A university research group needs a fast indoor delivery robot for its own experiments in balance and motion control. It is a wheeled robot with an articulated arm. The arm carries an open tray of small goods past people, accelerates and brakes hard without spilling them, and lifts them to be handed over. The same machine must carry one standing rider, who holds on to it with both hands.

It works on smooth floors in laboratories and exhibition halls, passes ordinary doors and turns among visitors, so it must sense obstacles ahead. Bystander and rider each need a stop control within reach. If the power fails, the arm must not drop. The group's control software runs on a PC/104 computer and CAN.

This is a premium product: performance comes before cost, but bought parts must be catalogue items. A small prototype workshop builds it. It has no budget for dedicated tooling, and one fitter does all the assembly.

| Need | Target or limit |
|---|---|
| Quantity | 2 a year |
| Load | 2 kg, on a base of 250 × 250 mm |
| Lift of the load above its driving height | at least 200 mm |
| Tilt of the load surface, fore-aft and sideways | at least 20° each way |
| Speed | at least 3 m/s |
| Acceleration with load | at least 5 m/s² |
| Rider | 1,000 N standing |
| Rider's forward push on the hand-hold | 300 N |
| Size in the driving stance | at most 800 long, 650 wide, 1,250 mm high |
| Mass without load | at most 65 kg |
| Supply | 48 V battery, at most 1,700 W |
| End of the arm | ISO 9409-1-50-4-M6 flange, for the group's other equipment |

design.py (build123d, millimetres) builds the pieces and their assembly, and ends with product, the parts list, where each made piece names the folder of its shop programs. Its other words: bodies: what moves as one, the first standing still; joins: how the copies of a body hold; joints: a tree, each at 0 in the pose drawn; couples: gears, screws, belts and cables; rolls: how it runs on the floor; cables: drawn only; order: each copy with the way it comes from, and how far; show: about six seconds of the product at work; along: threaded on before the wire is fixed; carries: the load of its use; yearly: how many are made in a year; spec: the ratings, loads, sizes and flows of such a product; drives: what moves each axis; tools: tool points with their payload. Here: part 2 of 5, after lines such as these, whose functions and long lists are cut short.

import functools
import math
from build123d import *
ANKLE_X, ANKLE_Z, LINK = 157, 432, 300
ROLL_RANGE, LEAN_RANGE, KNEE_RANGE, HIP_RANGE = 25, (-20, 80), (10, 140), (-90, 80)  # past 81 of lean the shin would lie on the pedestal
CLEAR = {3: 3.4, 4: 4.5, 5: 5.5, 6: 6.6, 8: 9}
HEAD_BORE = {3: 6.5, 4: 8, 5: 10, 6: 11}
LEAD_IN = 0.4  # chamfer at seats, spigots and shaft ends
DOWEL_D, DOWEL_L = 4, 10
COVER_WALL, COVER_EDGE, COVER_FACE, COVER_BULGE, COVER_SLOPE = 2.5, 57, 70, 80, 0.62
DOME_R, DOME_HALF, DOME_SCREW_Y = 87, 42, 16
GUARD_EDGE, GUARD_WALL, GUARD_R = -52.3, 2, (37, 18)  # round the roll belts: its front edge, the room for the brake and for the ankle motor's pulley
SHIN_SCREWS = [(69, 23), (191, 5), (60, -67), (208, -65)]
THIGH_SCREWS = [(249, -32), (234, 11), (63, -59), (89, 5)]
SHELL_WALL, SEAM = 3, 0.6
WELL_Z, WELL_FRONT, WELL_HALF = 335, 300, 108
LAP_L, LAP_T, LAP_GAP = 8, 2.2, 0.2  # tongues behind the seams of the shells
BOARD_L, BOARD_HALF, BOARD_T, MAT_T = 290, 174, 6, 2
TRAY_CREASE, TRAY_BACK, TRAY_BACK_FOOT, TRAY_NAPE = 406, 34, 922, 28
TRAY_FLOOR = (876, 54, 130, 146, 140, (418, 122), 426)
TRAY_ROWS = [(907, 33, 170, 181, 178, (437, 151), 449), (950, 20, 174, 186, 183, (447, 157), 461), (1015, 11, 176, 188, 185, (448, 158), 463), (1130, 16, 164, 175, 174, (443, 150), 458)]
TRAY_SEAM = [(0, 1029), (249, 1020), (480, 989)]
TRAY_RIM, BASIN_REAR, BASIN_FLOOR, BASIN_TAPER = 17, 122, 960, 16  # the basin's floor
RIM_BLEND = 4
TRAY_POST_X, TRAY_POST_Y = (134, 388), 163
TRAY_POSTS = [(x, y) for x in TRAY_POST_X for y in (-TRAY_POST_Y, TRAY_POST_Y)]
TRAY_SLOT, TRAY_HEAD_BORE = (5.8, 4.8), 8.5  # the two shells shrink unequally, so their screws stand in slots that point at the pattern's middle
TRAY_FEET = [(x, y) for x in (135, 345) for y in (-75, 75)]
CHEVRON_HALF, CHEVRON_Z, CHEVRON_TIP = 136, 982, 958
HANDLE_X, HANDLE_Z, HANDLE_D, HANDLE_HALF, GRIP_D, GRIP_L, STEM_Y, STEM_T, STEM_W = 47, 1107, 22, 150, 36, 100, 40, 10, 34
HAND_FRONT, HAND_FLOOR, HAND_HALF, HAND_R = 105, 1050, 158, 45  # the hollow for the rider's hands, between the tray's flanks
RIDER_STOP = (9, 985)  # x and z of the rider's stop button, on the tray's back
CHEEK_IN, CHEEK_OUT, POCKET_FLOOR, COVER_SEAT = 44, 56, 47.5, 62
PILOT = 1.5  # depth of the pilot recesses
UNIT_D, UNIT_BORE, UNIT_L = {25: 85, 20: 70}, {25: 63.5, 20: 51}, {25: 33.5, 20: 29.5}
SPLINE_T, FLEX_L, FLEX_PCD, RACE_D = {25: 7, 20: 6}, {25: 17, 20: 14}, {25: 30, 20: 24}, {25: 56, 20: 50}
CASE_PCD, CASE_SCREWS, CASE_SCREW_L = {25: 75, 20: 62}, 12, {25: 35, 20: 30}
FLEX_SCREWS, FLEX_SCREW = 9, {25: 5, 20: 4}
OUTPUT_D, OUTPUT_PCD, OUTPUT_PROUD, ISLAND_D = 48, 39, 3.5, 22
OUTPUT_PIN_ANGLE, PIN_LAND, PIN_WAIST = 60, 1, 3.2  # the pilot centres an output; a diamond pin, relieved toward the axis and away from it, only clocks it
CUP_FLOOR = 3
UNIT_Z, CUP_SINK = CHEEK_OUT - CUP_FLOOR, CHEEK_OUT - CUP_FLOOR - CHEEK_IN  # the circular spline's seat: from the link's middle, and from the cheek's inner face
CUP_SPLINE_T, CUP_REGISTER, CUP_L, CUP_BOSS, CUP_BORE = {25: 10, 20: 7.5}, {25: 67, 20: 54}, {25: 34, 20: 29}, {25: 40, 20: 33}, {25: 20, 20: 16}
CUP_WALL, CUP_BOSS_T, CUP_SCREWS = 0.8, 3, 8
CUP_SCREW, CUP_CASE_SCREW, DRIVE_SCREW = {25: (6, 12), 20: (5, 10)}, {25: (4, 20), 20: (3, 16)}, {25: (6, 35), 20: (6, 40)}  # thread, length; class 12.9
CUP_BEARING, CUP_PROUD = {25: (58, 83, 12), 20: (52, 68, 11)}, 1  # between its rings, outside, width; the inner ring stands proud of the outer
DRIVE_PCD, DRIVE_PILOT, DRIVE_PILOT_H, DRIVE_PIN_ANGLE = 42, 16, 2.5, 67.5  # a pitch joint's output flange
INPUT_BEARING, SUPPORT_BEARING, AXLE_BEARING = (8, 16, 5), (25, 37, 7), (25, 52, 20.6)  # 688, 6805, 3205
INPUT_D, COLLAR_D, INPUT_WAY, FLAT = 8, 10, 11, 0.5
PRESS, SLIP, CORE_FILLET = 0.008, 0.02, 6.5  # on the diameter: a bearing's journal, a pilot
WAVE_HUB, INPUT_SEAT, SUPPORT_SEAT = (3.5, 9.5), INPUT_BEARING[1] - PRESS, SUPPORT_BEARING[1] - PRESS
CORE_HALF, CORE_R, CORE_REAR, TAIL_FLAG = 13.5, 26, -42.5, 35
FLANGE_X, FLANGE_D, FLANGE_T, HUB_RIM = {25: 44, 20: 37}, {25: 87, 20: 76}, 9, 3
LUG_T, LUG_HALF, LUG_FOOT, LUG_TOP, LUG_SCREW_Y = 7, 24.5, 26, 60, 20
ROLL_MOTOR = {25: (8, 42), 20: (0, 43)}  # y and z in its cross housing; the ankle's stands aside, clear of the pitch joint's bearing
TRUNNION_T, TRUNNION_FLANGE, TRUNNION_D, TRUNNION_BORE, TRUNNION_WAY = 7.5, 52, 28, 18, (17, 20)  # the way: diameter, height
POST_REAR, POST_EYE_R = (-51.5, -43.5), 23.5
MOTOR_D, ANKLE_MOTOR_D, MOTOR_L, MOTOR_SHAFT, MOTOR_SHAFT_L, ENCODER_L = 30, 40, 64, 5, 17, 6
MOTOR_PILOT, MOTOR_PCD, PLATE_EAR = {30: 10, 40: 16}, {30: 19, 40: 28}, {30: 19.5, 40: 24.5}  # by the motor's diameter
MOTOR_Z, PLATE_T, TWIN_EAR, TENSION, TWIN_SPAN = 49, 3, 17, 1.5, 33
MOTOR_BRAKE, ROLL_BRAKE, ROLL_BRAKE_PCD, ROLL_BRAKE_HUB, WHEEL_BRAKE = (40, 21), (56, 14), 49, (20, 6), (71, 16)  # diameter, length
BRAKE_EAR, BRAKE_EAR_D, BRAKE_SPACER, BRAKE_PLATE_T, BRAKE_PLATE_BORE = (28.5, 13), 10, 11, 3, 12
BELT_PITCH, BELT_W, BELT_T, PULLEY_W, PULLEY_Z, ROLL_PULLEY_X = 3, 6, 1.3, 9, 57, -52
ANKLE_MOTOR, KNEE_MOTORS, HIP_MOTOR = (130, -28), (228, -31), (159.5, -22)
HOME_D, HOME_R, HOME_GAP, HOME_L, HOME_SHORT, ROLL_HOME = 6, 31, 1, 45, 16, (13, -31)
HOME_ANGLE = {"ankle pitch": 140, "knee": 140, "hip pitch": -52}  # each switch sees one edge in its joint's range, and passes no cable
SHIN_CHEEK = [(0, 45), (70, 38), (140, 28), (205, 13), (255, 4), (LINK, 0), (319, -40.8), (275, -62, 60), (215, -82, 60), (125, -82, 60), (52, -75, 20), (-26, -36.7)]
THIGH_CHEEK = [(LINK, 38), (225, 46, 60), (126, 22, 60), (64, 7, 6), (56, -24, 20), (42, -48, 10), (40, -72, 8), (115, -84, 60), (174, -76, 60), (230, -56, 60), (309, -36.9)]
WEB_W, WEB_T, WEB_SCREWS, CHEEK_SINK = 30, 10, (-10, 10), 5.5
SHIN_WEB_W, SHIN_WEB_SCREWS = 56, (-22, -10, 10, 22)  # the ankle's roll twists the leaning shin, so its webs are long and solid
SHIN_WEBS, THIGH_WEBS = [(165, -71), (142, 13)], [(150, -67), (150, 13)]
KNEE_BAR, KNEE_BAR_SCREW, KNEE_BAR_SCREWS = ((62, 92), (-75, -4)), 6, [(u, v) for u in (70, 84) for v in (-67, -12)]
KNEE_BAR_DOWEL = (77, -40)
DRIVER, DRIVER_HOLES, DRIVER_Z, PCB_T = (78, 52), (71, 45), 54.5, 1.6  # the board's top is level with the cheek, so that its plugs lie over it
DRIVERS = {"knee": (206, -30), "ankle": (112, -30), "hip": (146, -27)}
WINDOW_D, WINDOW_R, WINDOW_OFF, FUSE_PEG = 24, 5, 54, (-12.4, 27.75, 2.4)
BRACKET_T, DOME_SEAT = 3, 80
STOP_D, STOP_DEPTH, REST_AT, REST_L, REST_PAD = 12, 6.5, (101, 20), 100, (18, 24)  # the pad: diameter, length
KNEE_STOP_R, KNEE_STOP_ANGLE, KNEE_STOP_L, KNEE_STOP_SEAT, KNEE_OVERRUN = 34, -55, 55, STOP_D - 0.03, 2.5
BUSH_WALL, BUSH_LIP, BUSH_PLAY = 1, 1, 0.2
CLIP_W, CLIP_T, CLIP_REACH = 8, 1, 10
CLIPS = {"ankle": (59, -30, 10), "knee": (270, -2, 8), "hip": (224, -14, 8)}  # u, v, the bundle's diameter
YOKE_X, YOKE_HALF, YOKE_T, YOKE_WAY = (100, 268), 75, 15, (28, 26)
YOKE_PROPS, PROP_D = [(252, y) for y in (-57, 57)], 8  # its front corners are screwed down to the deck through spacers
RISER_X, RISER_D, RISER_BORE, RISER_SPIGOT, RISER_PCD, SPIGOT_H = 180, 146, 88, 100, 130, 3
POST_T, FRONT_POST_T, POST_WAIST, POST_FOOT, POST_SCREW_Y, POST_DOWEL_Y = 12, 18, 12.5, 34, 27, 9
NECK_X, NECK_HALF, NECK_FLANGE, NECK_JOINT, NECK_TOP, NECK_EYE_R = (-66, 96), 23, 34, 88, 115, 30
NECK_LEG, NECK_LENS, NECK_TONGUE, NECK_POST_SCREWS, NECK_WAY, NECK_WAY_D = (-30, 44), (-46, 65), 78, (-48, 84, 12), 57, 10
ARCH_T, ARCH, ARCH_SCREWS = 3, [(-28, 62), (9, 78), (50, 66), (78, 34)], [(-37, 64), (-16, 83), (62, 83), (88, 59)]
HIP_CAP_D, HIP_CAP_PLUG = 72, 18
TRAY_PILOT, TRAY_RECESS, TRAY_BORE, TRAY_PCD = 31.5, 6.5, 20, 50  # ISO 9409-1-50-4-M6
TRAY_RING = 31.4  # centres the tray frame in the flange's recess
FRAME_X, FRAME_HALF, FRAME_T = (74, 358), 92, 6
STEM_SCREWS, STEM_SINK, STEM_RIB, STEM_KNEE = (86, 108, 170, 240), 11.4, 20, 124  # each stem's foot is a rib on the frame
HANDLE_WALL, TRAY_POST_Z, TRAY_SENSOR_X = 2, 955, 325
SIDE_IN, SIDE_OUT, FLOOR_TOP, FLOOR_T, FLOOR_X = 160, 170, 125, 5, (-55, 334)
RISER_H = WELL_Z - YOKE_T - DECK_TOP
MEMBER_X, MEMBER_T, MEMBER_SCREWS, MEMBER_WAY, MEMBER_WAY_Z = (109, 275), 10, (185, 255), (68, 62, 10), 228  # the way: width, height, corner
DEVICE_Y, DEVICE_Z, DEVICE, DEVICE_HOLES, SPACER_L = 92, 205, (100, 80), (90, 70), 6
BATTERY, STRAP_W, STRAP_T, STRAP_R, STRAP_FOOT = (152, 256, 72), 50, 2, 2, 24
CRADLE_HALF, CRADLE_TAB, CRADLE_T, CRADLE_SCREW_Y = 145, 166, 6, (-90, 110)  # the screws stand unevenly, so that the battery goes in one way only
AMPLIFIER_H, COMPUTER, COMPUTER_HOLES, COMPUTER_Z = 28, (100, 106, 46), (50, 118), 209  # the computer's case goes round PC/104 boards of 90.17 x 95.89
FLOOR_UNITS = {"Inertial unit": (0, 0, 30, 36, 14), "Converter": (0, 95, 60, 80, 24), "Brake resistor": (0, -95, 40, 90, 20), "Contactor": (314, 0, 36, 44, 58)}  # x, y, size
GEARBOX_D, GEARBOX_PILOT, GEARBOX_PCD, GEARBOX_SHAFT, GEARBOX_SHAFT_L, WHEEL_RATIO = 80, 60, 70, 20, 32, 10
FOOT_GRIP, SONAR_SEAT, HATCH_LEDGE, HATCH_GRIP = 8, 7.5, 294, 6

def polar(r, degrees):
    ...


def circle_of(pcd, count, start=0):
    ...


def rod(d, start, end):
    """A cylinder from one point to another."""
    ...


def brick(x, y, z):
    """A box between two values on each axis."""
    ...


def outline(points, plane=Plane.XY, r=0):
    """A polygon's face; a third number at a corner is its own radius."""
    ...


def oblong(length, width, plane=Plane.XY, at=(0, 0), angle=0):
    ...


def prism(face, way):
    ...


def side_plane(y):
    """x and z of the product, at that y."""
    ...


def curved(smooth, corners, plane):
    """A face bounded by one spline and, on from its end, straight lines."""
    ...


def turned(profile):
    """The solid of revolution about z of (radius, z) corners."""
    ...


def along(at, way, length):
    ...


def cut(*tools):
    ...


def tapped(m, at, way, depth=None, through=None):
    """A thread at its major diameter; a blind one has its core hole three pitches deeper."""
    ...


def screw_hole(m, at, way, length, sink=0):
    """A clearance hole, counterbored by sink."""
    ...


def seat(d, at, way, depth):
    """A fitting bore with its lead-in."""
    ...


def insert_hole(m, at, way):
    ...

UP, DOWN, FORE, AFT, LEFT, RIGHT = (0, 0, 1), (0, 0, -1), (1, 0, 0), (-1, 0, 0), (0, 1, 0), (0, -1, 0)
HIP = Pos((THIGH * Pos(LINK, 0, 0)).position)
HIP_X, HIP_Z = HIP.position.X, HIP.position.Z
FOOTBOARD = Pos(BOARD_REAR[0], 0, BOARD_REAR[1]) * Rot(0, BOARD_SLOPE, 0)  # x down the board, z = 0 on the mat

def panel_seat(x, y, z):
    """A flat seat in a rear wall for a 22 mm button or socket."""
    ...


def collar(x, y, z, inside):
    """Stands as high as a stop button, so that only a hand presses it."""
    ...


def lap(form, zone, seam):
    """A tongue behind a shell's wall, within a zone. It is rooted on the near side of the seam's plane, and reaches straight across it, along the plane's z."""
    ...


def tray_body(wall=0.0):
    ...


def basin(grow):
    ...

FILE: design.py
def below_seam(lift=0.0):
    return prism(curved([(x, z + lift) for x, z in TRAY_SEAM], [(TRAY_SEAM[-1][0], 860), (TRAY_SEAM[0][0], 860)], side_plane(200)), (0, -400, 0))


@functools.cache
def tray_lower():
    floor = TRAY_FLOOR[0]
    with BuildPart() as p:
        add(tray_body())
        cut(tray_body(SHELL_WALL))
        add(below_seam(), mode=Mode.INTERSECT)
        cut(prism(outline([(HIP_X + x, y) for x, y in ((NECK_X[0] - 1, -NECK_FLANGE - 1), (NECK_X[1] + 1, -NECK_FLANGE - 1), (NECK_X[1] + 1, NECK_FLANGE + 1), (NECK_X[0] - 1, NECK_FLANGE + 1))], Plane.XY.offset(floor - 1), 2), (0, 0, 6)))
        for x, y in TRAY_FEET:
            add(rod(16, (x, y, floor + 1), (x, y, HIP_Z + NECK_TOP)))
            cut(screw_hole(4, (x, y, floor), UP, 12))
        for x, y in TRAY_POSTS:
            add(rod(13, (x, y, floor), (x, y, TRAY_POST_Z)) & tray_body(SHELL_WALL / 2))
            head, outwards = TRAY_POST_Z - FOOT_GRIP, math.degrees(math.atan2(y, x - sum(TRAY_POST_X) / 2))
            cut(rod(TRAY_HEAD_BORE, (x, y, floor - 5), (x, y, head)), prism(oblong(*TRAY_SLOT, Plane.XY.offset(head), (x, y), outwards), (0, 0, FOOT_GRIP)))
    return p.part


def hand_hollow(grow, half):
    corners = [(-10, HAND_FLOOR - grow), (HAND_FRONT + grow, HAND_FLOOR - grow, HAND_R + grow), (HAND_FRONT + grow, 1140), (-10, 1140)]
    return prism(outline(corners, side_plane(half)), (0, -2 * half, 0))


@functools.cache
def tray_upper():
    with BuildPart() as p:
        add(tray_body() - basin(0))
        fillet(p.faces().filter_by(GeomType.EXTRUSION).sort_by(SortBy.AREA)[-1].edges(), RIM_BLEND)
        cut(tray_body(SHELL_WALL) - basin(SHELL_WALL))
        cut(below_seam(SEAM) - basin(SHELL_WALL))
        for x, y in TRAY_POSTS:
            add((rod(13, (x, y, TRAY_POST_Z), (x, y, 1125)) & tray_body(SHELL_WALL / 2)) - basin(SHELL_WALL / 2))
        add(hand_hollow(SHELL_WALL, 200) & tray_body(SHELL_WALL / 2))
        cut(hand_hollow(0, HAND_HALF))
        cut(*(insert_hole(4, (x, y, TRAY_POST_Z), UP) for x, y in TRAY_POSTS))
        cut(*(brick((HANDLE_X - STEM_W / 2 - 1, HANDLE_X + STEM_W / 2 + 1), (y - STEM_T / 2 - 1, y + STEM_T / 2 + 1), (1035, 1130)) for y in (-STEM_Y, STEM_Y)))
    return p.part


def tray_section_of(shell, x, foot=860, less=None, tongues=()):
    """Each tray shell is bonded from three sections, which lap at the crease and at the rear corners, to suit the printer"""
    with BuildPart() as p:
        add(shell & brick(x, (-200, 200), (foot, 1140)))
        if less:
            cut(less)
        if tongues:
            add(tongues)
    return p.part


def tray_lap(x, way, heights, across=(-200, 200)):
    return lap(tray_body, brick((x - 20, x + 20), across, heights), Plane((x, 0, 0), LEFT, way))


@functools.cache
def make_tray_tub():
    return tray_section_of(tray_lower(), (0, TRAY_CREASE), less=brick((0, TRAY_BACK), (-200, 200), (TRAY_BACK_FOOT, 1140)))


@functools.cache
def make_tray_back():
    x, z = RIDER_STOP
    with BuildPart() as p:
        add(tray_section_of(tray_lower(), (0, TRAY_BACK), TRAY_BACK_FOOT, tongues=tray_lap(TRAY_BACK, FORE, (950, 1020))))
        add(collar(x, 0, z, tray_body(SHELL_WALL / 2)))
        panel_seat(x, 0, z)
    return p.part


@functools.cache
def make_tray_chin():
    return tray_section_of(tray_lower(), (TRAY_CREASE, 480), tongues=tray_lap(TRAY_CREASE, AFT, (860, 995)))


@functools.cache
def make_tray_top():
    return tray_section_of(tray_upper(), (TRAY_NAPE, TRAY_CREASE))


@functools.cache
def make_tray_nape():
    return tray_section_of(tray_upper(), (0, TRAY_NAPE), tongues=tray_lap(TRAY_NAPE, FORE, (1031, 1040)))


@functools.cache
def make_tray_brow():
    under, half = BASIN_FLOOR - SHELL_WALL, 120
    shelf = [(TRAY_CREASE + LAP_L, under + 1), (TRAY_CREASE, under + 1), (TRAY_CREASE, under - LAP_GAP), (TRAY_CREASE - LAP_L, under - LAP_GAP), (TRAY_CREASE - LAP_L, under - LAP_GAP - LAP_T), (TRAY_CREASE + LAP_L, under - LAP_GAP - LAP_T)]
    tongues = [prism(outline(shelf, side_plane(half)), (0, -2 * half, 0)), *tray_lap(TRAY_CREASE, AFT, (1005, 1016))]
    return tray_section_of(tray_upper(), (TRAY_CREASE, 480), tongues=tongues)


@functools.cache
def make_chevron():
    """A faceted trim, bonded to the tray's front."""
    front, corner = TRAY_ROWS[2][6], TRAY_ROWS[2][5][0]
    def facet(y, x, top, bottom, proud):
        return outline([(x - 8, top), (x + 1.5, top), (x + proud, (2 * top + bottom) / 3), (x + 1.5, bottom), (x - 8, bottom)], side_plane(y)).outer_wire()
    with BuildPart() as p:
        tips = [facet(y, corner + 3, CHEVRON_Z + 2, CHEVRON_Z - 3, 2.5) for y in (-CHEVRON_HALF, CHEVRON_HALF)]
        middles = [facet(y, front - 4, CHEVRON_Z, (CHEVRON_Z + CHEVRON_TIP) / 2 - 2, 4) for y in (-CHEVRON_HALF / 2, CHEVRON_HALF / 2)]
        add(Solid.make_loft([tips[0], middles[0], facet(0, front, CHEVRON_Z - 2, CHEVRON_TIP - 1, 5.5), middles[1], tips[1]], ruled=True))
        cut(tray_body())
    return p.part


# ================================================================ column: features that the joints share
# A joint's own frame: z = 0 on the circular spline's seat, z toward the output.
def case_holes(size):
    return circle_of(CASE_PCD[size], CASE_SCREWS, 180 / CASE_SCREWS)


def flex_holes(size):
    return circle_of(FLEX_PCD[size], FLEX_SCREWS)


def cup_holes(size):
    return circle_of(FLEX_PCD[size], CUP_SCREWS, 180 / CUP_SCREWS)


def drive_face(size):
    """z of a pitch joint's output face."""
    return CUP_L[size] + CUP_BEARING[size][2]


OUTPUT_HOLES, OUTPUT_DOWEL = circle_of(OUTPUT_PCD, 6, 30), polar(OUTPUT_PCD / 2, OUTPUT_PIN_ANGLE)
DRIVE_THREADS, DRIVE_DOWEL = circle_of(DRIVE_PCD, CUP_SCREWS), polar(DRIVE_PCD / 2, DRIVE_PIN_ANGLE)
DRIVE_HOLES = [(x, y) for x, y in DRIVE_THREADS if abs(y) > INPUT_WAY]  # two stay empty, where the roll shaft crosses and the cables leave
TRUNNION_Z = UNIT_Z + CORE_HALF - PILOT


def reducer_seat(size, at, depth, bearings, wall):
    """The circular spline's pilot, and in its middle the seat of the input bearings."""
    recess = seat(UNIT_D[size], (0, 0, depth), DOWN, depth) - rod(ISLAND_D, (0, 0, 0), (0, 0, depth))
    cut(*(tool.moved(at) for tool in (recess, seat(INPUT_SEAT, (0, 0, depth), DOWN, bearings * INPUT_BEARING[2]), rod(INPUT_WAY, (0, 0, 0), (0, 0, -wall)))))


def flat_seat(size, at):
    """In a cross housing's flange; the case screws come through the reducer."""
    reducer_seat(size, at, PILOT, 1, FLANGE_T - PILOT)
    cut(*(tapped(3, (x, y, 0), DOWN, through=FLANGE_T + 1).moved(at) for x, y in case_holes(size)))


def cup_seat(size, at):
    """In a cheek; the case screws come from its outer face."""
    reducer_seat(size, at, CUP_SINK, 2, CUP_FLOOR)
    cut(*(screw_hole(CUP_CASE_SCREW[size][0], (x, y, 0), DOWN, CUP_FLOOR).moved(at) for x, y in case_holes(size)))


def output_seat(size, at, reach):
    """The pilot, dowel hole and screw holes of a piece on a roll joint's output."""
    face = UNIT_L[size]
    tools = [seat(OUTPUT_D, (0, 0, face - PILOT), UP, PILOT), rod(DOWEL_D, (*OUTPUT_DOWEL, face), (*OUTPUT_DOWEL, face + DOWEL_L / 2 + 1))]
    tools += [screw_hole(5, (x, y, face), UP, reach) for x, y in OUTPUT_HOLES]
    cut(*(tool.moved(at) for tool in tools))


def drive_seat(size, at):
    """The spigot, dowel hole and screw holes of a piece on a pitch joint's output, and the trunnion's pilot in its other face."""
    face, back, r = drive_face(size), UNIT_Z + CORE_HALF, (DRIVE_PILOT - SLIP) / 2
    tip = face - DRIVE_PILOT_H
    add(turned([(0, tip), (r - LEAD_IN, tip), (r, tip + LEAD_IN), (r, face), (0, face)]).moved(at))
    tools = [rod(DOWEL_D, (*DRIVE_DOWEL, face), (*DRIVE_DOWEL, face + DOWEL_L / 2 + 1)), seat(TRUNNION_D, (0, 0, back), DOWN, DRIVE_PILOT_H + 0.5)]
    tools += [screw_hole(DRIVE_SCREW[size][0], (x, y, face), UP, back - face) for x, y in DRIVE_HOLES]
    cut(*(tool.moved(at) for tool in tools))


def support_seat(at, way, wall):
    cut(seat(SUPPORT_SEAT, at, way, SUPPORT_BEARING[2]), rod(SUPPORT_BEARING[1] - 4, at, along(at, way, wall)))


def motor_spots(twin):
    return [(0, -TWIN_SPAN / 2), (0, TWIN_SPAN / 2)] if twin else [(0, 0)]


def plate_screws(twin, d=MOTOR_D):
    return [(-TWIN_EAR, 0), (TWIN_EAR, 0)] if twin else [(0, -PLATE_EAR[d]), (0, PLATE_EAR[d])]


def plate_outline(twin, d, room=0.0):
    """A motor plate, x along the belt's pull; with room, the pocket that it slides in."""
    slide = 2 * TENSION * bool(room)
    with BuildSketch() as s:
        with Locations(*motor_spots(twin)):
            RectangleRounded(d + 2 * room + slide, d + 2 * room, d / 2 - 3)
        if twin:
            RectangleRounded(2 * (TWIN_EAR + 7 + room) + slide, 16 + 2 * room, 4)
        else:
            RectangleRounded(13 + 2 * room + slide, 2 * (PLATE_EAR[d] + 5 + room), 4)
    return s.sketch.face()


def motor_mount(at, twin=False, d=MOTOR_D):
    """In a cheek: the plate's pocket, the motor's slot and two threads. z = 0 on the motor's face."""
    tools = [prism(plate_outline(twin, d, 0.6), (0, 0, CHEEK_OUT - MOTOR_Z))]
    tools += [prism(oblong(d + 0.6 + 2 * TENSION, d + 0.6, at=spot), (0, 0, CHEEK_IN - MOTOR_Z)) for spot in motor_spots(twin)]
    tools += [tapped(3, (x, y, 0), DOWN, through=MOTOR_Z - CHEEK_IN) for x, y in plate_screws(twin, d)]
    cut(*(tool.moved(at) for tool in tools))


def outward(side, u, v, z, angle=0):
    """A frame on the right (1) or left (-1) side of a link, z pointing out."""
    return Pos(u, v, side * z) * Rot(0, 0, angle) * Rot(0 if side > 0 else 180, 0, 0)


def pull(motor, axis_u):
    return math.degrees(math.atan2(motor[1], motor[0] - axis_u))


def inward(side, u, motor=None):
    """A pitch joint's frame in its link. On the motor's link x points away from the motor, so that the belt runs between the heads of the case screws."""
    return outward(-side, u, 0, -UNIT_Z, pull(motor, u) + 180 if motor else 0)


ANKLE_MOTOR_AT = outward(1, *ANKLE_MOTOR, MOTOR_Z, pull(ANKLE_MOTOR, 0))
KNEE_MOTORS_AT = outward(-1, *KNEE_MOTORS, MOTOR_Z)
HIP_MOTOR_AT = outward(-1, *HIP_MOTOR, MOTOR_Z, pull(HIP_MOTOR, LINK))
ANKLE_CASE, KNEE_CASE, HIP_CASE = inward(1, 0, ANKLE_MOTOR), inward(-1, LINK, KNEE_MOTORS), inward(-1, LINK, HIP_MOTOR)
# In a cross housing: x along the roll axis, the pitch reducer toward -y, the roll motor toward +z.
CROSS_PITCH = Plane((0, -UNIT_Z, 0), FORE, LEFT).location


def roll_motor_at(size):
    return Plane((CORE_REAR, *ROLL_MOTOR[size]), UP, AFT).location


def lug_spots(size):
    return [(CORE_REAR + LUG_T / 2, ROLL_MOTOR[size][0] + y) for y in (-LUG_SCREW_Y, LUG_SCREW_Y)]


def roll_joint(size):
    return Plane((FLANGE_X[size] + FLANGE_T - PILOT, 0, 0), LEFT, FORE).location


def driver_holes():
    return [(x * DRIVER_HOLES[0] / 2, y * DRIVER_HOLES[1] / 2) for x in (-1, 1) for y in (-1, 1)]


def web_screws(webs, row):
    return [(u + du, v) for u, v in webs for du in row]


SHIN_BOLTS, THIGH_BOLTS = web_screws(SHIN_WEBS, SHIN_WEB_SCREWS), web_screws(THIGH_WEBS, WEB_SCREWS)


# ================================================================ column: made pieces
def cheek_blank(side, profile, hubs, cover_holes, screws, dowels, pockets):
    """A cheek with its fixing holes and lightening pockets."""
    inner, out = Plane.XY.offset(side * CHEEK_IN), Vector(0, 0, side)
    thick = CHEEK_OUT - CHEEK_IN
    with BuildSketch(inner) as s:
        add(outline(profile))
        for u, r in hubs:
            with Locations((u, 0)):
                Circle(r)
        if len(hubs) > 1:
            fillet(s.vertices().sort_by_distance((LINK - hubs[1][1], 5, 0))[0], 8)
    extrude(s.sketch, thick, dir=out)
    cut(*(tapped(3, (u, v, side * CHEEK_OUT), -out, through=thick) for u, v in cover_holes))
    cut(*(screw_hole(5, (u, v, side * CHEEK_OUT), -out, thick, CHEEK_SINK) for u, v in screws))
    cut(*(rod(DOWEL_D, (u, v, side * CHEEK_IN), (u, v, side * CHEEK_OUT)) for u, v in dowels))
    cut(*(prism(outline(corners, Plane.XY.offset(side * POCKET_FLOOR), 6), out * thick) for corners in pockets))


def driver_bay(side, u, v):
    """A pocket with four bosses for a driver board, and the window for its cables."""
    a, b, out = DRIVER[0] / 2 + 8, DRIVER[1] / 2 + 3.5, Vector(0, 0, side)
    end = u + WINDOW_OFF + WINDOW_D / 2 + 2
    corners = [(u - a, v - b), (u + a, v - b), (u + a, v - 14), (end, v - 14), (end, v + 14), (u + a, v + 14), (u + a, v + b), (u - a, v + b)]
    cut(prism(outline(corners, Plane.XY.offset(side * DRIVER_Z), 6), out * 10))
    well = [(u - a + 16, v - b + 14), (u - a + 16, v - b), (u + a - 16, v - b), (u + a - 16, v - b + 14), (u + a, v - b + 14), (u + a, v + b - 14), (u + a - 16, v + b - 14), (u + a - 16, v + b),
            (u - a + 16, v + b), (u - a + 16, v + b - 14), (u - a, v + b - 14), (u - a, v - b + 14)]
    cut(prism(outline(well, Plane.XY.offset(side * POCKET_FLOOR), 4), out * (DRIVER_Z - POCKET_FLOOR)))
    window = [(u + WINDOW_OFF + x * WINDOW_D / 2, v + y * WINDOW_D / 2) for x, y in ((-1, -1), (1, -1), (1, 1), (-1, 1))]
    cut(prism(outline(window, Plane.XY.offset(side * CHEEK_IN), WINDOW_R), out * (CHEEK_OUT - CHEEK_IN)))
    cut(*(tapped(3, (u + x, v + y, side * DRIVER_Z), -out, through=DRIVER_Z - CHEEK_IN) for x, y in driver_holes()))


def support_end(side, u, joint):
    support_seat((u, 0, side * CHEEK_IN), (0, 0, side), CHEEK_OUT - CHEEK_IN)
    du, dv = polar(HOME_R, HOME_ANGLE[joint])
    cut(tapped(HOME_D, (u + du, dv, side * CHEEK_IN), (0, 0, side), through=CHEEK_OUT - CHEEK_IN))
    u, v, _ = CLIPS[joint.split()[0]]
    cut(tapped(3, (u, v - CLIP_REACH, side * CHEEK_IN), (0, 0, side), through=CHEEK_OUT - CHEEK_IN))


def shin_cheek(side, pockets):
    hub = UNIT_D[25] / 2 + HUB_RIM
    cheek_blank(side, SHIN_CHEEK, [(0, hub), (LINK, hub)], SHIN_SCREWS, SHIN_BOLTS, SHIN_WEBS, pockets)
    cut(seat(STOP_D + 0.1, (*REST_AT, side * CHEEK_IN), (0, 0, side), STOP_DEPTH))


def thigh_cheek(side, pockets):
    cheek_blank(side, THIGH_CHEEK, [(LINK, UNIT_D[20] / 2 + HUB_RIM + 0.5)], THIGH_SCREWS, THIGH_BOLTS, [*THIGH_WEBS, KNEE_BAR_DOWEL], pockets)
    cut(*(screw_hole(KNEE_BAR_SCREW, (u, v, side * CHEEK_OUT), (0, 0, -side), CHEEK_OUT - CHEEK_IN, CHEEK_SINK) for u, v in KNEE_BAR_SCREWS))


@functools.cache
def make_shin_cheek_right():
    with BuildPart() as p:
        shin_cheek(1, [[(52, 12), (98, 12), (98, -72), (72, -70), (68, -56), (44, -52)]])
        cup_seat(25, ANKLE_CASE)
        support_end(1, LINK, "knee")
        ends = (KNEE_RANGE[0] - KNEE_OVERRUN, sum(KNEE_RANGE) / 2, KNEE_RANGE[1] + KNEE_OVERRUN)
        with BuildSketch(Plane((LINK, 0, CHEEK_IN))):
            SlotArc(Edge.make_three_point_arc(*(Vector(*polar(KNEE_STOP_R, KNEE_STOP_ANGLE + bend)) for bend in ends)), STOP_D + 0.8)
        extrude(amount=STOP_DEPTH, mode=Mode.SUBTRACT)
        motor_mount(ANKLE_MOTOR_AT, d=ANKLE_MOTOR_D)
        driver_bay(1, *DRIVERS["knee"])
    return p.part


@functools.cache
def make_shin_cheek_left():
    with BuildPart() as p:
        shin_cheek(-1, [[(26, 32), (53, 30), (53, -57), (42, -60), (8, -42), (26, -18)]])
        cup_seat(25, KNEE_CASE)
        support_end(-1, 0, "ankle pitch")
        motor_mount(KNEE_MOTORS_AT, twin=True)
        driver_bay(-1, *DRIVERS["ankle"])
    return p.part


@functools.cache
def make_thigh_cheek_right():
    with BuildPart() as p:
        thigh_cheek(1, [[(244, -24), (244, 36), (274, 34), (274, -24)]])
        support_end(1, LINK, "hip pitch")
        driver_bay(1, *DRIVERS["hip"])
    return p.part


@functools.cache
def make_thigh_cheek_left():
    with BuildPart() as p:
        thigh_cheek(-1, [[(98, 2), (130, 4), (130, -74), (98, -72)], [(188, 28), (225, 38), (225, 2), (258, 2), (258, -24), (240, -24), (240, -44), (188, -62)]])
        cup_seat(20, HIP_CASE)
        motor_mount(HIP_MOTOR_AT)
    return p.part


def web_ends(row):
    """A row of threads and a dowel's hole in each end of a web."""
    for side in (-1, 1):
        cut(*(tapped(5, (x, 0, side * CHEEK_IN), (0, 0, -side), 11) for x in row))
        cut(rod(DOWEL_D, (0, 0, side * CHEEK_IN), (0, 0, side * (CHEEK_IN - DOWEL_L / 2 - 1))))


@functools.cache
def make_link_web():
    with BuildPart() as p:
        Box(WEB_W, WEB_T, 2 * CHEEK_IN)
        cut(prism(oblong(2 * CHEEK_IN - 40, 16, side_plane(WEB_T), angle=90), (0, -2 * WEB_T, 0)))
        web_ends(WEB_SCREWS)
    return p.part


@functools.cache
def make_shin_web():
    with BuildPart() as p:
        Box(SHIN_WEB_W, WEB_T, 2 * CHEEK_IN)
        web_ends(SHIN_WEB_SCREWS)
    return p.part


KNEE_STOP, KNEE_STOP_Z = polar(KNEE_STOP_R, KNEE_STOP_ANGLE), CHEEK_IN + STOP_DEPTH - 0.5 - KNEE_STOP_L


@functools.cache
def make_knee_block():
    """Joins the knee's output to the thigh's cheeks."""
    (u0, u1), (v0, v1), near = *KNEE_BAR, drive_face(25) - UNIT_Z
    with BuildPart() as p:
        with BuildSketch(Plane.XY.offset(near)):
            Circle(CORE_R + 1)
            heel = polar(KNEE_STOP_R + STOP_D, KNEE_STOP_ANGLE - 15)
            Polygon(polar(CORE_R + 1, 62), polar(CORE_R + 1, -140), heel, (u0, v0), (u1, v0), (u1, v1), (u0, v1), align=None)
            fillet([min(vertices(), key=lambda corner: math.dist((corner.X, corner.Y), spot)) for spot in ((u0, v1), heel)], 12)
        extrude(amount=CORE_HALF - near)
        add(brick((u0, u1), (v0, v1), (-CHEEK_IN, CHEEK_IN)))
        drive_seat(25, inward(-1, 0))
        cut(rod(KNEE_STOP_SEAT, (*KNEE_STOP, KNEE_STOP_Z), (*KNEE_STOP, CORE_HALF)), screw_hole(5, (*KNEE_STOP, KNEE_STOP_Z), DOWN, CORE_HALF))  # the stop pin's seat, and a hole to drive it out
        for side in (-1, 1):
            cut(*(tapped(KNEE_BAR_SCREW, (u, v, side * CHEEK_IN), (0, 0, -side), 11) for u, v in KNEE_BAR_SCREWS))
            cut(rod(DOWEL_D, (*KNEE_BAR_DOWEL, side * CHEEK_IN), (*KNEE_BAR_DOWEL, side * (CHEEK_IN - DOWEL_L / 2 - 1))))
    return p.part


def cross_housing(size):
    """Sits on the pitch reducer's output, and carries the roll reducer, its shaft and its motor."""
    near, front, journal, aside = drive_face(size) - UNIT_Z, FLANGE_X[size], POST_REAR[1], ROLL_MOTOR[size][0]
    with BuildPart() as p:
        ear, f = CORE_REAR + LUG_T, CORE_FILLET
        waist = [(ear, CORE_R + f + 0.5), (ear, CORE_R, f), (front, CORE_R, f), (front, CORE_R + f + 0.5), (front + 1, CORE_R + f + 0.5)]
        core = [(CORE_REAR, CORE_R + f + 0.5), *waist, *((c[0], -c[1], *c[2:]) for c in reversed(waist)), (CORE_REAR, -CORE_R - f - 0.5)]
        add(prism(outline(core, side_plane(near)), (0, CORE_HALF - near, 0)))
        add(rod(FLANGE_D[size], (front, 0, 0), (front + FLANGE_T, 0, 0)))
        lug = [(near, -TAIL_FLAG), (CORE_HALF, -TAIL_FLAG), (CORE_HALF, LUG_FOOT - 2 - aside, 8), (aside + LUG_HALF, LUG_FOOT + 8), (aside + LUG_HALF, LUG_TOP),
               (aside - LUG_HALF, LUG_TOP), (aside - LUG_HALF, LUG_FOOT + 8), (near, LUG_FOOT - 2, 8)]
        add(prism(outline(lug, Plane.YZ.offset(CORE_REAR)), (LUG_T, 0, 0)))
        cut(prism(oblong(60, MOTOR_D + 0.6, Plane.YZ.offset(CORE_REAR), (aside, CORE_R + 0.2 + 30), 90), (LUG_T + CORE_FILLET, 0, 0)))
        r, w = (SUPPORT_BEARING[0] + PRESS) / 2, SUPPORT_BEARING[2]
        add(turned([(0, 0), (TRUNNION_D / 2, 0), (TRUNNION_D / 2, CORE_REAR - journal), (r, CORE_REAR - journal), (r, CORE_REAR - journal + w - LEAD_IN), (r - LEAD_IN, CORE_REAR - journal + w), (0, CORE_REAR - journal + w)]).moved(Plane((CORE_REAR, 0, 0), z_dir=AFT).location))
        drive_seat(size, CROSS_PITCH)
        flat_seat(size, roll_joint(size))
        cut(seat(INPUT_SEAT, (journal - w, 0, 0), FORE, INPUT_BEARING[2]), rod(INPUT_WAY, (journal - w, 0, 0), (front + 1, 0, 0)))
        cut(*(tapped(3, (x, y, 0), DOWN, through=LUG_T).moved(roll_motor_at(size)) for x, y in plate_screws(False)))
        cut(*(tapped(3, (*spot, LUG_TOP), DOWN, 7) for spot in lug_spots(size)))
    return p.part


@functools.cache
def make_ankle_cross():
    return cross_housing(25)


@functools.cache
def make_hip_cross():
    return cross_housing(20)


@functools.cache
def make_trunnion():
    """Clamped by the output screws; carries the bearing in the cheek opposite the reducer, and takes the cables through on the axis."""
    flange, spigot, journal, shoulder = TRUNNION_FLANGE / 2, (TRUNNION_D - SLIP) / 2, (SUPPORT_BEARING[0] + PRESS) / 2, CHEEK_IN - CORE_HALF + PILOT
    tip, end = PILOT - DRIVE_PILOT_H, shoulder + SUPPORT_BEARING[2]
    with BuildPart() as p:
        add(turned([(TRUNNION_BORE / 2, tip), (spigot - LEAD_IN, tip), (spigot, tip + LEAD_IN), (spigot, PILOT), (flange, PILOT), (flange, TRUNNION_T), (TRUNNION_D / 2, TRUNNION_T),
                    (TRUNNION_D / 2, shoulder), (journal, shoulder), (journal, end - LEAD_IN), (journal - LEAD_IN, end), (TRUNNION_BORE / 2, end)]))
        cut(*(screw_hole(DRIVE_SCREW[25][0], (x, y, 0), UP, TRUNNION_T) for x, y in DRIVE_HOLES))
        cut(rod(TRUNNION_WAY[0], (0, 0, TRUNNION_WAY[1]), (TRUNNION_D, 0, TRUNNION_WAY[1])))
    return p.part

def input_shaft(end, shoulders, flat=PULLEY_W):
    """The wave generator on one flat, the pulley and any brake hub on the other, shoulders against the bearings."""
    r, slip, collar, (hub, tip), (low, high) = (INPUT_D + PRESS) / 2, (INPUT_D - SLIP) / 2, COLLAR_D / 2, WAVE_HUB, shoulders
    step = end + flat + 1.5
    with BuildPart() as p:
        add(turned([(0, end), (slip - LEAD_IN, end), (slip, end + LEAD_IN), (slip, step), (r, step), (r, low), (collar, low), (collar, high), (r, high), (r, tip - LEAD_IN), (r - LEAD_IN, tip), (0, tip)]))
        cut(*(brick((INPUT_D / 2 - FLAT, collar), (-r, r), z) for z in ((hub + 1, tip), (end, end + flat))))
    return p.part


BRAKE_X = POST_REAR[0] - BRAKE_SPACER - BRAKE_PLATE_T  # the face that a roll brake stands on
ROLL_FLAT = ROLL_PULLEY_X - BRAKE_X + ROLL_BRAKE_HUB[1] + 1


def roll_shaft(size):
    origin = roll_joint(size).position.X
    return input_shaft(ROLL_PULLEY_X - ROLL_FLAT - origin, (POST_REAR[1] - SUPPORT_BEARING[2] + INPUT_BEARING[2] - origin, PILOT - INPUT_BEARING[2]), ROLL_FLAT)


@functools.cache
def make_pitch_shaft():
    return input_shaft(CHEEK_IN + PILOT - PULLEY_Z - PULLEY_W, (PILOT, WAVE_HUB[0]))


@functools.cache
def make_ankle_roll_shaft():
    return roll_shaft(25)


@functools.cache
def make_hip_roll_shaft():
    return roll_shaft(20)


def motor_plate(twin, d=MOTOR_D):
    with BuildPart() as p:
        extrude(plate_outline(twin, d), PLATE_T)
        for u, v in motor_spots(twin):
            cut(rod(MOTOR_PILOT[d] + 0.3, (u, v, 0), (u, v, PLATE_T)), *(screw_hole(3, (u + x, v + y, 0), UP, PLATE_T) for x, y in circle_of(MOTOR_PCD[d], 3)))
        cut(*(prism(oblong(CLEAR[3] + 2 * TENSION, CLEAR[3], at=spot), (0, 0, PLATE_T)) for spot in plate_screws(twin, d)))
    return p.part


@functools.cache
def make_ankle_motor_plate():
    return motor_plate(False, ANKLE_MOTOR_D)


@functools.cache
def make_motor_plate():
    return motor_plate(False)


@functools.cache
def make_knee_motor_plate():
    return motor_plate(True)


BRAKE_EARS, BRAKE_SCREWS = [(side * BRAKE_EAR[0], -BRAKE_EAR[1]) for side in (-1, 1)], circle_of(ROLL_BRAKE_PCD, 3, 30)


def brake_ears():
    """In a sketch round the roll axis: a bar whose ends carry the brake, on the side away from the motor."""
    with Locations((0, -BRAKE_EAR[1])):
        SlotCenterToCenter(2 * BRAKE_EAR[0], BRAKE_EAR_D)


def ear_roots(corners):
    return [v for v in corners if abs(abs(v.Y + BRAKE_EAR[1]) - BRAKE_EAR_D / 2) < 0.01 and abs(v.X) < BRAKE_EAR[0] - 1]


@functools.cache
def make_brake_plate():
    with BuildPart() as p:
        with BuildSketch():
            Circle(ROLL_BRAKE[0] / 2)
            brake_ears()
            Circle(BRAKE_PLATE_BORE / 2, mode=Mode.SUBTRACT)
        extrude(amount=BRAKE_PLATE_T)
        cut(*(screw_hole(3, (*spot, 0), UP, BRAKE_PLATE_T) for spot in BRAKE_EARS), *(tapped(3, (*spot, 0), UP, through=BRAKE_PLATE_T) for spot in BRAKE_SCREWS))
    return p.part


def post_foot(x, m):
    foot = WELL_Z - ANKLE_Z
    cut(*(tapped(m, (x, y, foot), UP, through=POST_T) for y in (-POST_SCREW_Y, POST_SCREW_Y)))
    cut(*(rod(DOWEL_D, (x, y, foot), (x, y, foot + DOWEL_L / 2 + 1)) for y in (-POST_DOWEL_Y, POST_DOWEL_Y)))


def ankle_post(x, thick, eye, waist, ears=False):
    foot = WELL_Z - ANKLE_Z
    with BuildSketch(Plane.YZ.offset(x)) as s:
        Circle(eye)
        half = [(waist, 0), (waist, foot + POST_T, 3.2), (POST_FOOT, foot + POST_T, 2), (POST_FOOT, foot)]
        add(outline([*((-c[0], *c[1:]) for c in half), *reversed(half)]))
        if ears:
            brake_ears()
            fillet(ear_roots(s.vertices()), 3)
        else:
            fillet([v for v in s.vertices() if -eye < v.Y < -1], 8)
    extrude(s.sketch, thick, dir=FORE)


def post_face(size):
    return roll_joint(size).position.X + UNIT_L[size] - PILOT


def front_post_seat(size, at):
    """A roll reducer's output, with the screw heads sunk."""
    output_seat(size, at, 30)
    cut(*(rod(HEAD_BORE[5], (x, y, UNIT_L[size] + 30), (x, y, UNIT_L[size] + POST_T - PILOT)).moved(at) for x, y in OUTPUT_HOLES))


@functools.cache
def make_ankle_front_post():
    with BuildPart() as p:
        ankle_post(post_face(25), FRONT_POST_T, CORE_R + 1, POST_WAIST)
        front_post_seat(25, roll_joint(25))
        post_foot(post_face(25) + FRONT_POST_T / 2, 6)
    return p.part


def rear_post_eye(down):
    support_seat((POST_REAR[1], 0, 0), AFT, POST_REAR[1] - POST_REAR[0])
    cut(tapped(HOME_D, (POST_REAR[1], down * ROLL_HOME[0], down * ROLL_HOME[1]), AFT, through=POST_REAR[1] - POST_REAR[0]))
    cut(*(tapped(3, (POST_REAR[1], y, down * z), AFT, through=POST_REAR[1] - POST_REAR[0]) for y, z in BRAKE_EARS))


@functools.cache
def make_ankle_rear_post():
    with BuildPart() as p:
        ankle_post(POST_REAR[0], POST_REAR[1] - POST_REAR[0], POST_EYE_R, POST_EYE_R - 3.5, ears=True)
        rear_post_eye(1)
        post_foot(sum(POST_REAR) / 2, 4)
    return p.part


POST_FEET = [(ANKLE_X + post_face(25) + FRONT_POST_T / 2, 6), (ANKLE_X + sum(POST_REAR) / 2, 4)]


@functools.cache
def make_yoke_plate():
    under = WELL_Z - YOKE_T
    with BuildPart() as p:
        extrude(outline([(YOKE_X[0], -YOKE_HALF), (YOKE_X[1], -YOKE_HALF), (YOKE_X[1], YOKE_HALF), (YOKE_X[0], YOKE_HALF)], Plane.XY.offset(under), 12), YOKE_T)
        cut(seat(RISER_SPIGOT, (RISER_X, 0, under), UP, SPIGOT_H + 0.5))
        cut(*(tapped(6, (RISER_X + x, y, under), UP, through=YOKE_T) for x, y in circle_of(RISER_PCD, 8)))
        cut(*(rod(YOKE_WAY[1], (RISER_X, y, under), (RISER_X, y, WELL_Z)) for y in (-YOKE_WAY[0], YOKE_WAY[0])))
        cut(*(screw_hole(4, (x, y, WELL_Z), DOWN, YOKE_T, 4.5) for x, y in YOKE_PROPS))
        for x, m in POST_FEET:
            cut(*(screw_hole(m, (x, y, under), UP, YOKE_T, m + 0.5) for y in (-POST_SCREW_Y, POST_SCREW_Y)))
            cut(*(rod(DOWEL_D, (x, y, under), (x, y, WELL_Z)) for y in (-POST_DOWEL_Y, POST_DOWEL_Y)))
    return p.part


@functools.cache
def make_column_riser():
    top, spigot, bore = RISER_H, RISER_SPIGOT / 2 - 0.06, RISER_BORE / 2
    with BuildPart() as p:
        add(turned([(bore, -SPIGOT_H), (spigot - LEAD_IN, -SPIGOT_H), (spigot, LEAD_IN - SPIGOT_H), (spigot, 0), (RISER_D / 2, 0), (RISER_D / 2, top), (spigot, top),
                    (spigot, top + SPIGOT_H - LEAD_IN), (spigot - LEAD_IN, top + SPIGOT_H), (bore, top + SPIGOT_H)]))
        cut(*(screw_hole(6, (x, y, 0), UP, top) for x, y in circle_of(RISER_PCD, 8)))
    return p.part


@functools.cache
def make_dome_bracket():
    with BuildPart() as p:
        extrude(outline([(CORE_REAR, -LUG_HALF - 1), (7, -LUG_HALF - 1), (7, LUG_HALF + 1), (CORE_REAR, ROLL_MOTOR[25][0] + LUG_HALF + 2)], Plane.XY.offset(LUG_TOP), 3).moved(Pos(-2, 0, 0)), BRACKET_T)
        for side, spot in zip((-1, 1), lug_spots(25)):
            cut(screw_hole(3, (*spot, LUG_TOP), UP, BRACKET_T), tapped(3, (0, side * DOME_SCREW_Y, LUG_TOP), UP, through=BRACKET_T))
    return p.part


@functools.cache
def make_hip_belt_cover():
    back, front, half, top = ROLL_PULLEY_X - PULLEY_W - 1.5, -22, LUG_HALF + 1, LUG_TOP
    with BuildPart() as p:
        face = [(-19.5, -19.5, 17), (19.5, -19.5, 17), (half + COVER_WALL, 32), (half + COVER_WALL, top + COVER_WALL, 3), (-half - COVER_WALL, top + COVER_WALL, 3), (-half - COVER_WALL, 32)]
        add(prism(outline(face, Plane.YZ.offset(back - COVER_WALL)), (GUARD_EDGE - back + COVER_WALL, 0, 0)))
        cut(prism(outline([(-17.3, -17.3, 15), (17.3, -17.3, 15), (half, 33), (-half, 33)], Plane.YZ.offset(back)), (front - back, 0, 0)))
        add(prism(outline(face, Plane.YZ.offset(back)), (front - back, 0, 0)) & brick((back, front), (-40, 40), (33, 70)))
        cut(brick((back, front), (-half, half), (33, top)), rod(2 * GUARD_R[0], (back + 0.8, 0, 0), (back - COVER_WALL, 0, 0)))  # the brake closes the rest
        cut(*(screw_hole(3, (CORE_REAR + LUG_T / 2, y, top), UP, COVER_WALL) for y in (-LUG_SCREW_Y, LUG_SCREW_Y)))
    return p.part


def arch_threads(*spots):
    cut(*(tapped(3, (x, side * NECK_HALF, z), (0, -side, 0), 6) for x, z in spots for side in (-1, 1)))


def neck_post_threads(x):
    cut(*(tapped(5, (x, y, NECK_JOINT), DOWN, 11) for y in (-NECK_POST_SCREWS[2], NECK_POST_SCREWS[2])), rod(DOWEL_D, (x, 0, NECK_JOINT), (x, 0, NECK_JOINT - DOWEL_L / 2 - 1)))


HIP_CROSS = HIP * Rot(180, 0, 0)
NECK_ROLL = Rot(180, 0, 0) * roll_joint(20)
NECK_SINK = 11.5


@functools.cache
def make_neck_front_post():
    with BuildPart() as p:
        with BuildSketch(Plane.YZ.offset(post_face(20))):
            Circle(NECK_EYE_R)
            Rectangle(2 * NECK_HALF, NECK_JOINT, align=(Align.CENTER, Align.MIN))
            fillet([v for v in vertices() if 1 < v.Y < NECK_EYE_R], 8)
        extrude(amount=NECK_X[1] - post_face(20))
        front_post_seat(20, NECK_ROLL)
        cut(seat(HIP_CAP_PLUG, (NECK_X[1], 0, 0), AFT, 12))
        neck_post_threads(NECK_POST_SCREWS[1])
        arch_threads(ARCH_SCREWS[3])
    return p.part


@functools.cache
def make_neck_rear_post():
    with BuildPart() as p:
        with BuildSketch(Plane.YZ.offset(POST_REAR[0])):
            Circle(NECK_HALF)
            Rectangle(2 * NECK_HALF, NECK_JOINT, align=(Align.CENTER, Align.MIN))
            (y, z), r = BRAKE_EAR, BRAKE_EAR_D / 2
            half = [(NECK_HALF, 0), (y + r, z - r, r), (y + r, z + r - 1, r), (NECK_HALF, z + 2 * r)]
            add(outline([*half, *((-c[0], *c[1:]) for c in reversed(half))]))
            fillet([v for v in vertices() if abs(abs(v.X) - NECK_HALF) < 0.01 and v.Y < NECK_JOINT - 1], CORE_FILLET)
        extrude(amount=POST_REAR[1] - POST_REAR[0])
        add(brick((NECK_X[0], NECK_LEG[0]), (-NECK_HALF, NECK_HALF), (NECK_LEG[1], NECK_JOINT)))
        rear_post_eye(-1)
        neck_post_threads(NECK_POST_SCREWS[0])
        arch_threads(ARCH_SCREWS[0])
    return p.part


TRAY_BOLTS, TRAY_DOWEL = circle_of(TRAY_PCD, 4, 45), (-TRAY_PCD / 2, 0)


@functools.cache
def make_neck_beam():
    rear, front, y = NECK_POST_SCREWS
    with BuildPart() as p:
        with BuildSketch(Plane.XY.offset(NECK_JOINT)):
            with BuildLine():
                Polyline((NECK_LENS[0], NECK_HALF), (NECK_X[0], NECK_HALF), (NECK_X[0], -NECK_HALF), (NECK_LENS[0], -NECK_HALF))
                Polyline((NECK_LENS[1], NECK_HALF), (NECK_X[1], NECK_HALF), (NECK_X[1], -NECK_HALF), (NECK_LENS[1], -NECK_HALF))
                for side in (-1, 1):
                    ThreePointArc((NECK_LENS[0], side * NECK_HALF), (sum(NECK_LENS) / 2, side * NECK_FLANGE), (NECK_LENS[1], side * NECK_HALF))
            make_face()
        extrude(amount=NECK_TOP - NECK_JOINT)
        add(brick((NECK_LEG[0] + 0.5, post_face(20) - 0.5), (-NECK_HALF, NECK_HALF), (NECK_TONGUE, NECK_JOINT)))
        cut(seat(TRAY_PILOT, (0, 0, NECK_TOP), DOWN, TRAY_RECESS), rod(TRAY_BORE, (0, 0, NECK_TONGUE), (0, 0, NECK_TOP)), rod(NECK_WAY_D, (NECK_WAY, 0, NECK_TONGUE), (NECK_WAY, 0, NECK_TOP)))
        cut(*(tapped(6, (*spot, NECK_TOP), DOWN, 12) for spot in TRAY_BOLTS), rod(6, (*TRAY_DOWEL, NECK_TOP), (*TRAY_DOWEL, NECK_TOP - 8)))
        for x in (rear, front):
            cut(*(screw_hole(5, (x, side * y, NECK_TOP), DOWN, NECK_TOP - NECK_JOINT, NECK_SINK) for side in (-1, 1)), rod(DOWEL_D, (x, 0, NECK_JOINT), (x, 0, NECK_JOINT + DOWEL_L / 2 + 1)))
        arch_threads(*ARCH_SCREWS[1:3])
    return p.part


@functools.cache
def make_arch_plate():
    """x and y are the neck's x and z."""
    top = TRAY_FLOOR[0] - HIP_Z - 1
    with BuildPart() as p:
        with BuildSketch():
            with BuildLine():
                Polyline(ARCH[3], (NECK_X[1], ARCH[3][1]), (NECK_X[1], top), (NECK_LENS[1] + 1, top), (NECK_LENS[1] + 1, NECK_JOINT - 0.3), (NECK_LENS[0] - 1, NECK_JOINT - 0.3), (NECK_LENS[0] - 1, top),
                         (NECK_X[0] - 2, top), (NECK_X[0] - 2, NECK_LEG[1] + 2), (-60, 24), (-52, 24), (-52, NECK_LEG[1]), (ARCH[0][0], NECK_LEG[1]), ARCH[0])
                RadiusArc(ARCH[0], ARCH[1], 48)
                RadiusArc(ARCH[1], ARCH[2], 76)
                RadiusArc(ARCH[2], ARCH[3], 76)
            make_face()
            with Locations(*ARCH_SCREWS):
                Circle(CLEAR[3] / 2, mode=Mode.SUBTRACT)
        extrude(amount=ARCH_T)
    return p.part


@functools.cache
def make_hip_cap():
    r, plug = HIP_CAP_D / 2, HIP_CAP_PLUG / 2 - 0.1
    with BuildPart() as p:
        add(turned([(0, 0), (plug - 3, 0), (plug - 3, -10), (plug - 0.8, -10), (plug, -9), (plug, 0), (r, 0), (r, 2.5, 1.5), (19, 5.5), (17, 7.5, 2), (0, 8)]))
    return p.part


# ================================================================ cable bushes
@functools.cache
def make_bush(width, height, r, depth):
    """Lines an opening of these sizes, from its lip on z = 0 down."""
    with BuildPart() as p:
        for grow, z0, z1, mode in ((-BUSH_PLAY / 2, -depth, 0, Mode.ADD), (BUSH_LIP, 0, BUSH_WALL, Mode.ADD), (-BUSH_PLAY / 2 - BUSH_WALL, -depth, BUSH_WALL, Mode.SUBTRACT)):
            with BuildSketch(Plane.XY.offset(z0)):
                if 2 * r < width:
                    RectangleRounded(width + 2 * grow, height + 2 * grow, r + grow)
                else:
                    Circle(r + grow)
            extrude(amount=z1 - z0, mode=mode)
    return p.part


def make_round_bush(d, depth):
    return make_bush(d, d, d / 2, depth)


def make_window_bush():
    return make_bush(WINDOW_D, WINDOW_D, WINDOW_R, DRIVER_Z - CHEEK_IN + 0.5)


def make_member_bush():
    return make_bush(*MEMBER_WAY, MEMBER_T + 0.5)


@functools.cache
def make_saddle_bush():
    """Lines the trunnion's side hole, in the trunnion's frame."""
    d, z = TRUNNION_WAY
    across = lambda bore: rod(bore, (4, 0, z), (TRUNNION_D, 0, z))
    upright = lambda bore: rod(bore, (0, 0, 0), (0, 0, 2 * z))
    with BuildPart() as p:
        add(across(d - BUSH_PLAY) & upright(TRUNNION_D + 2 * BUSH_LIP))
        cut(across(d - BUSH_PLAY - 2 * BUSH_WALL), upright(TRUNNION_BORE - 1))
    return p.part


# ================================================================ tray frame and handle
FRAME_Z = HIP_Z + NECK_TOP


@functools.cache
def make_tray_frame():
    top = FRAME_Z + FRAME_T
    with BuildPart() as p:
        corners = [(FRAME_X[0], -STEM_Y - 14), (TRAY_FEET[0][0] - 12, -FRAME_HALF), (FRAME_X[1], -FRAME_HALF), (FRAME_X[1], FRAME_HALF), (TRAY_FEET[0][0] - 12, FRAME_HALF), (FRAME_X[0], STEM_Y + 14)]
        extrude(outline(corners, Plane.XY.offset(FRAME_Z), 8), FRAME_T)
        cut(*(prism(outline([(292, side * 32), (345, side * 32), (345, side * 60), (325, side * 76), (292, side * 76)], Plane.XY.offset(FRAME_Z), 6), (0, 0, FRAME_T)) for side in (-1, 1)))
        cut(*(rod(d, (HIP_X + x, y, FRAME_Z), (HIP_X + x, y, top)) for d, (x, y) in ((TRAY_RING - SLIP, (0, 0)), (6.1, TRAY_DOWEL), (NECK_WAY_D, (NECK_WAY, 0)))))
        cut(*(screw_hole(6, (HIP_X + x, y, FRAME_Z), UP, FRAME_T) for x, y in TRAY_BOLTS))
        cut(*(tapped(4, (x, y, FRAME_Z), UP, through=FRAME_T) for x, y in TRAY_FEET))
        cut(*(tapped(3, (TRAY_SENSOR_X, y, FRAME_Z), UP, through=FRAME_T) for y in unit_ears("Inertial unit")))
        for x in STEM_SCREWS:
            cut(*(turned([(0, 0), (STEM_SINK / 2, 0), (CLEAR[5] / 2, (STEM_SINK - CLEAR[5]) / 2), (CLEAR[5] / 2, FRAME_T), (0, FRAME_T)]).moved(Pos(x, y, FRAME_Z)) for y in (-STEM_Y, STEM_Y)))
    return p.part


@functools.cache
def make_centring_ring():
    """Pressed into the tray frame from below; z = 0 on the frame's underside, z down into the flange's recess."""
    r, bore = TRAY_RING / 2, TRAY_BORE / 2
    with BuildPart() as p:
        add(turned([(bore, -FRAME_T), (r - LEAD_IN, -FRAME_T), (r, LEAD_IN - FRAME_T), (r, SPIGOT_H - LEAD_IN), (r - LEAD_IN, SPIGOT_H), (bore, SPIGOT_H)]))
    return p.part


@functools.cache
def make_handle_stem():
    """x and y are the product's x and z"""
    foot, half = FRAME_Z + FRAME_T, STEM_W / 2
    with BuildPart() as p:
        corners = [(STEM_SCREWS[0] - 10, foot), (STEM_SCREWS[-1] + 10, foot), (STEM_SCREWS[-1] + 10, foot + STEM_RIB, 6), (STEM_KNEE, foot + STEM_RIB + 8, 20), (HANDLE_X + half, 1010, 60), (HANDLE_X + half, HANDLE_Z + half, 12),
                   (HANDLE_X - half, HANDLE_Z + half, 12), (HANDLE_X - half, 1000, 60), (STEM_SCREWS[0] - 10, foot + STEM_RIB)]
        extrude(outline(corners), STEM_T, dir=UP)
        cut(rod(HANDLE_D + 0.3, (HANDLE_X, HANDLE_Z, 0), (HANDLE_X, HANDLE_Z, STEM_T)))
        cut(*(tapped(5, (x, foot, STEM_T / 2), LEFT, 12) for x in STEM_SCREWS))
        cut(screw_hole(4, (HANDLE_X, HANDLE_Z + half, STEM_T / 2), RIGHT, half), tapped(4, (HANDLE_X, HANDLE_Z, STEM_T / 2), RIGHT, 20))
    return p.part


@functools.cache
def make_handlebar():
    with BuildPart() as p:
        with BuildSketch():
            Circle(HANDLE_D / 2)
            Circle(HANDLE_D / 2 - HANDLE_WALL, mode=Mode.SUBTRACT)
        extrude(amount=HANDLE_HALF - 6, both=True)
        cut(*(screw_hole(4, (0, -HANDLE_D / 2, z), LEFT, HANDLE_D) for z in (-STEM_Y, STEM_Y)))
    return p.part


# ================================================================ chassis
def under_board(s):
    """x and z of the footboard's underside, s down from its rear edge."""
    spot = (FOOTBOARD * Pos(s, 0, -MAT_T - BOARD_T)).position
    return spot.X, spot.Z


def device_holes():
    return [(x * DEVICE_HOLES[0] / 2, y * DEVICE_HOLES[1] / 2) for x in (-1, 1) for y in (-1, 1)]


def computer_holes():
    return [(x * COMPUTER_HOLES[0] / 2, y * COMPUTER_HOLES[1] / 2) for x in (-1, 1) for y in (-1, 1)]


def unit_ears(name):
    reach = FLOOR_UNITS[name][3] / 2 + 5
    return -reach, reach


GEARBOX_BOLTS = circle_of(GEARBOX_PCD, 4, 45)
STRAP_X = (MEMBER_X[0] + MEMBER_T + MEMBER_X[1]) / 2
CRADLE_Z = FLOOR_TOP - FLOOR_T
CRADLE_SCREWS = [(x + MEMBER_T / 2, y) for x in MEMBER_X for y in CRADLE_SCREW_Y]
STRAP_SCREWS = [(x, side * (BATTERY[1] / 2 + STRAP_T + 16)) for x in (-14, 14) for side in (-1, 1)]
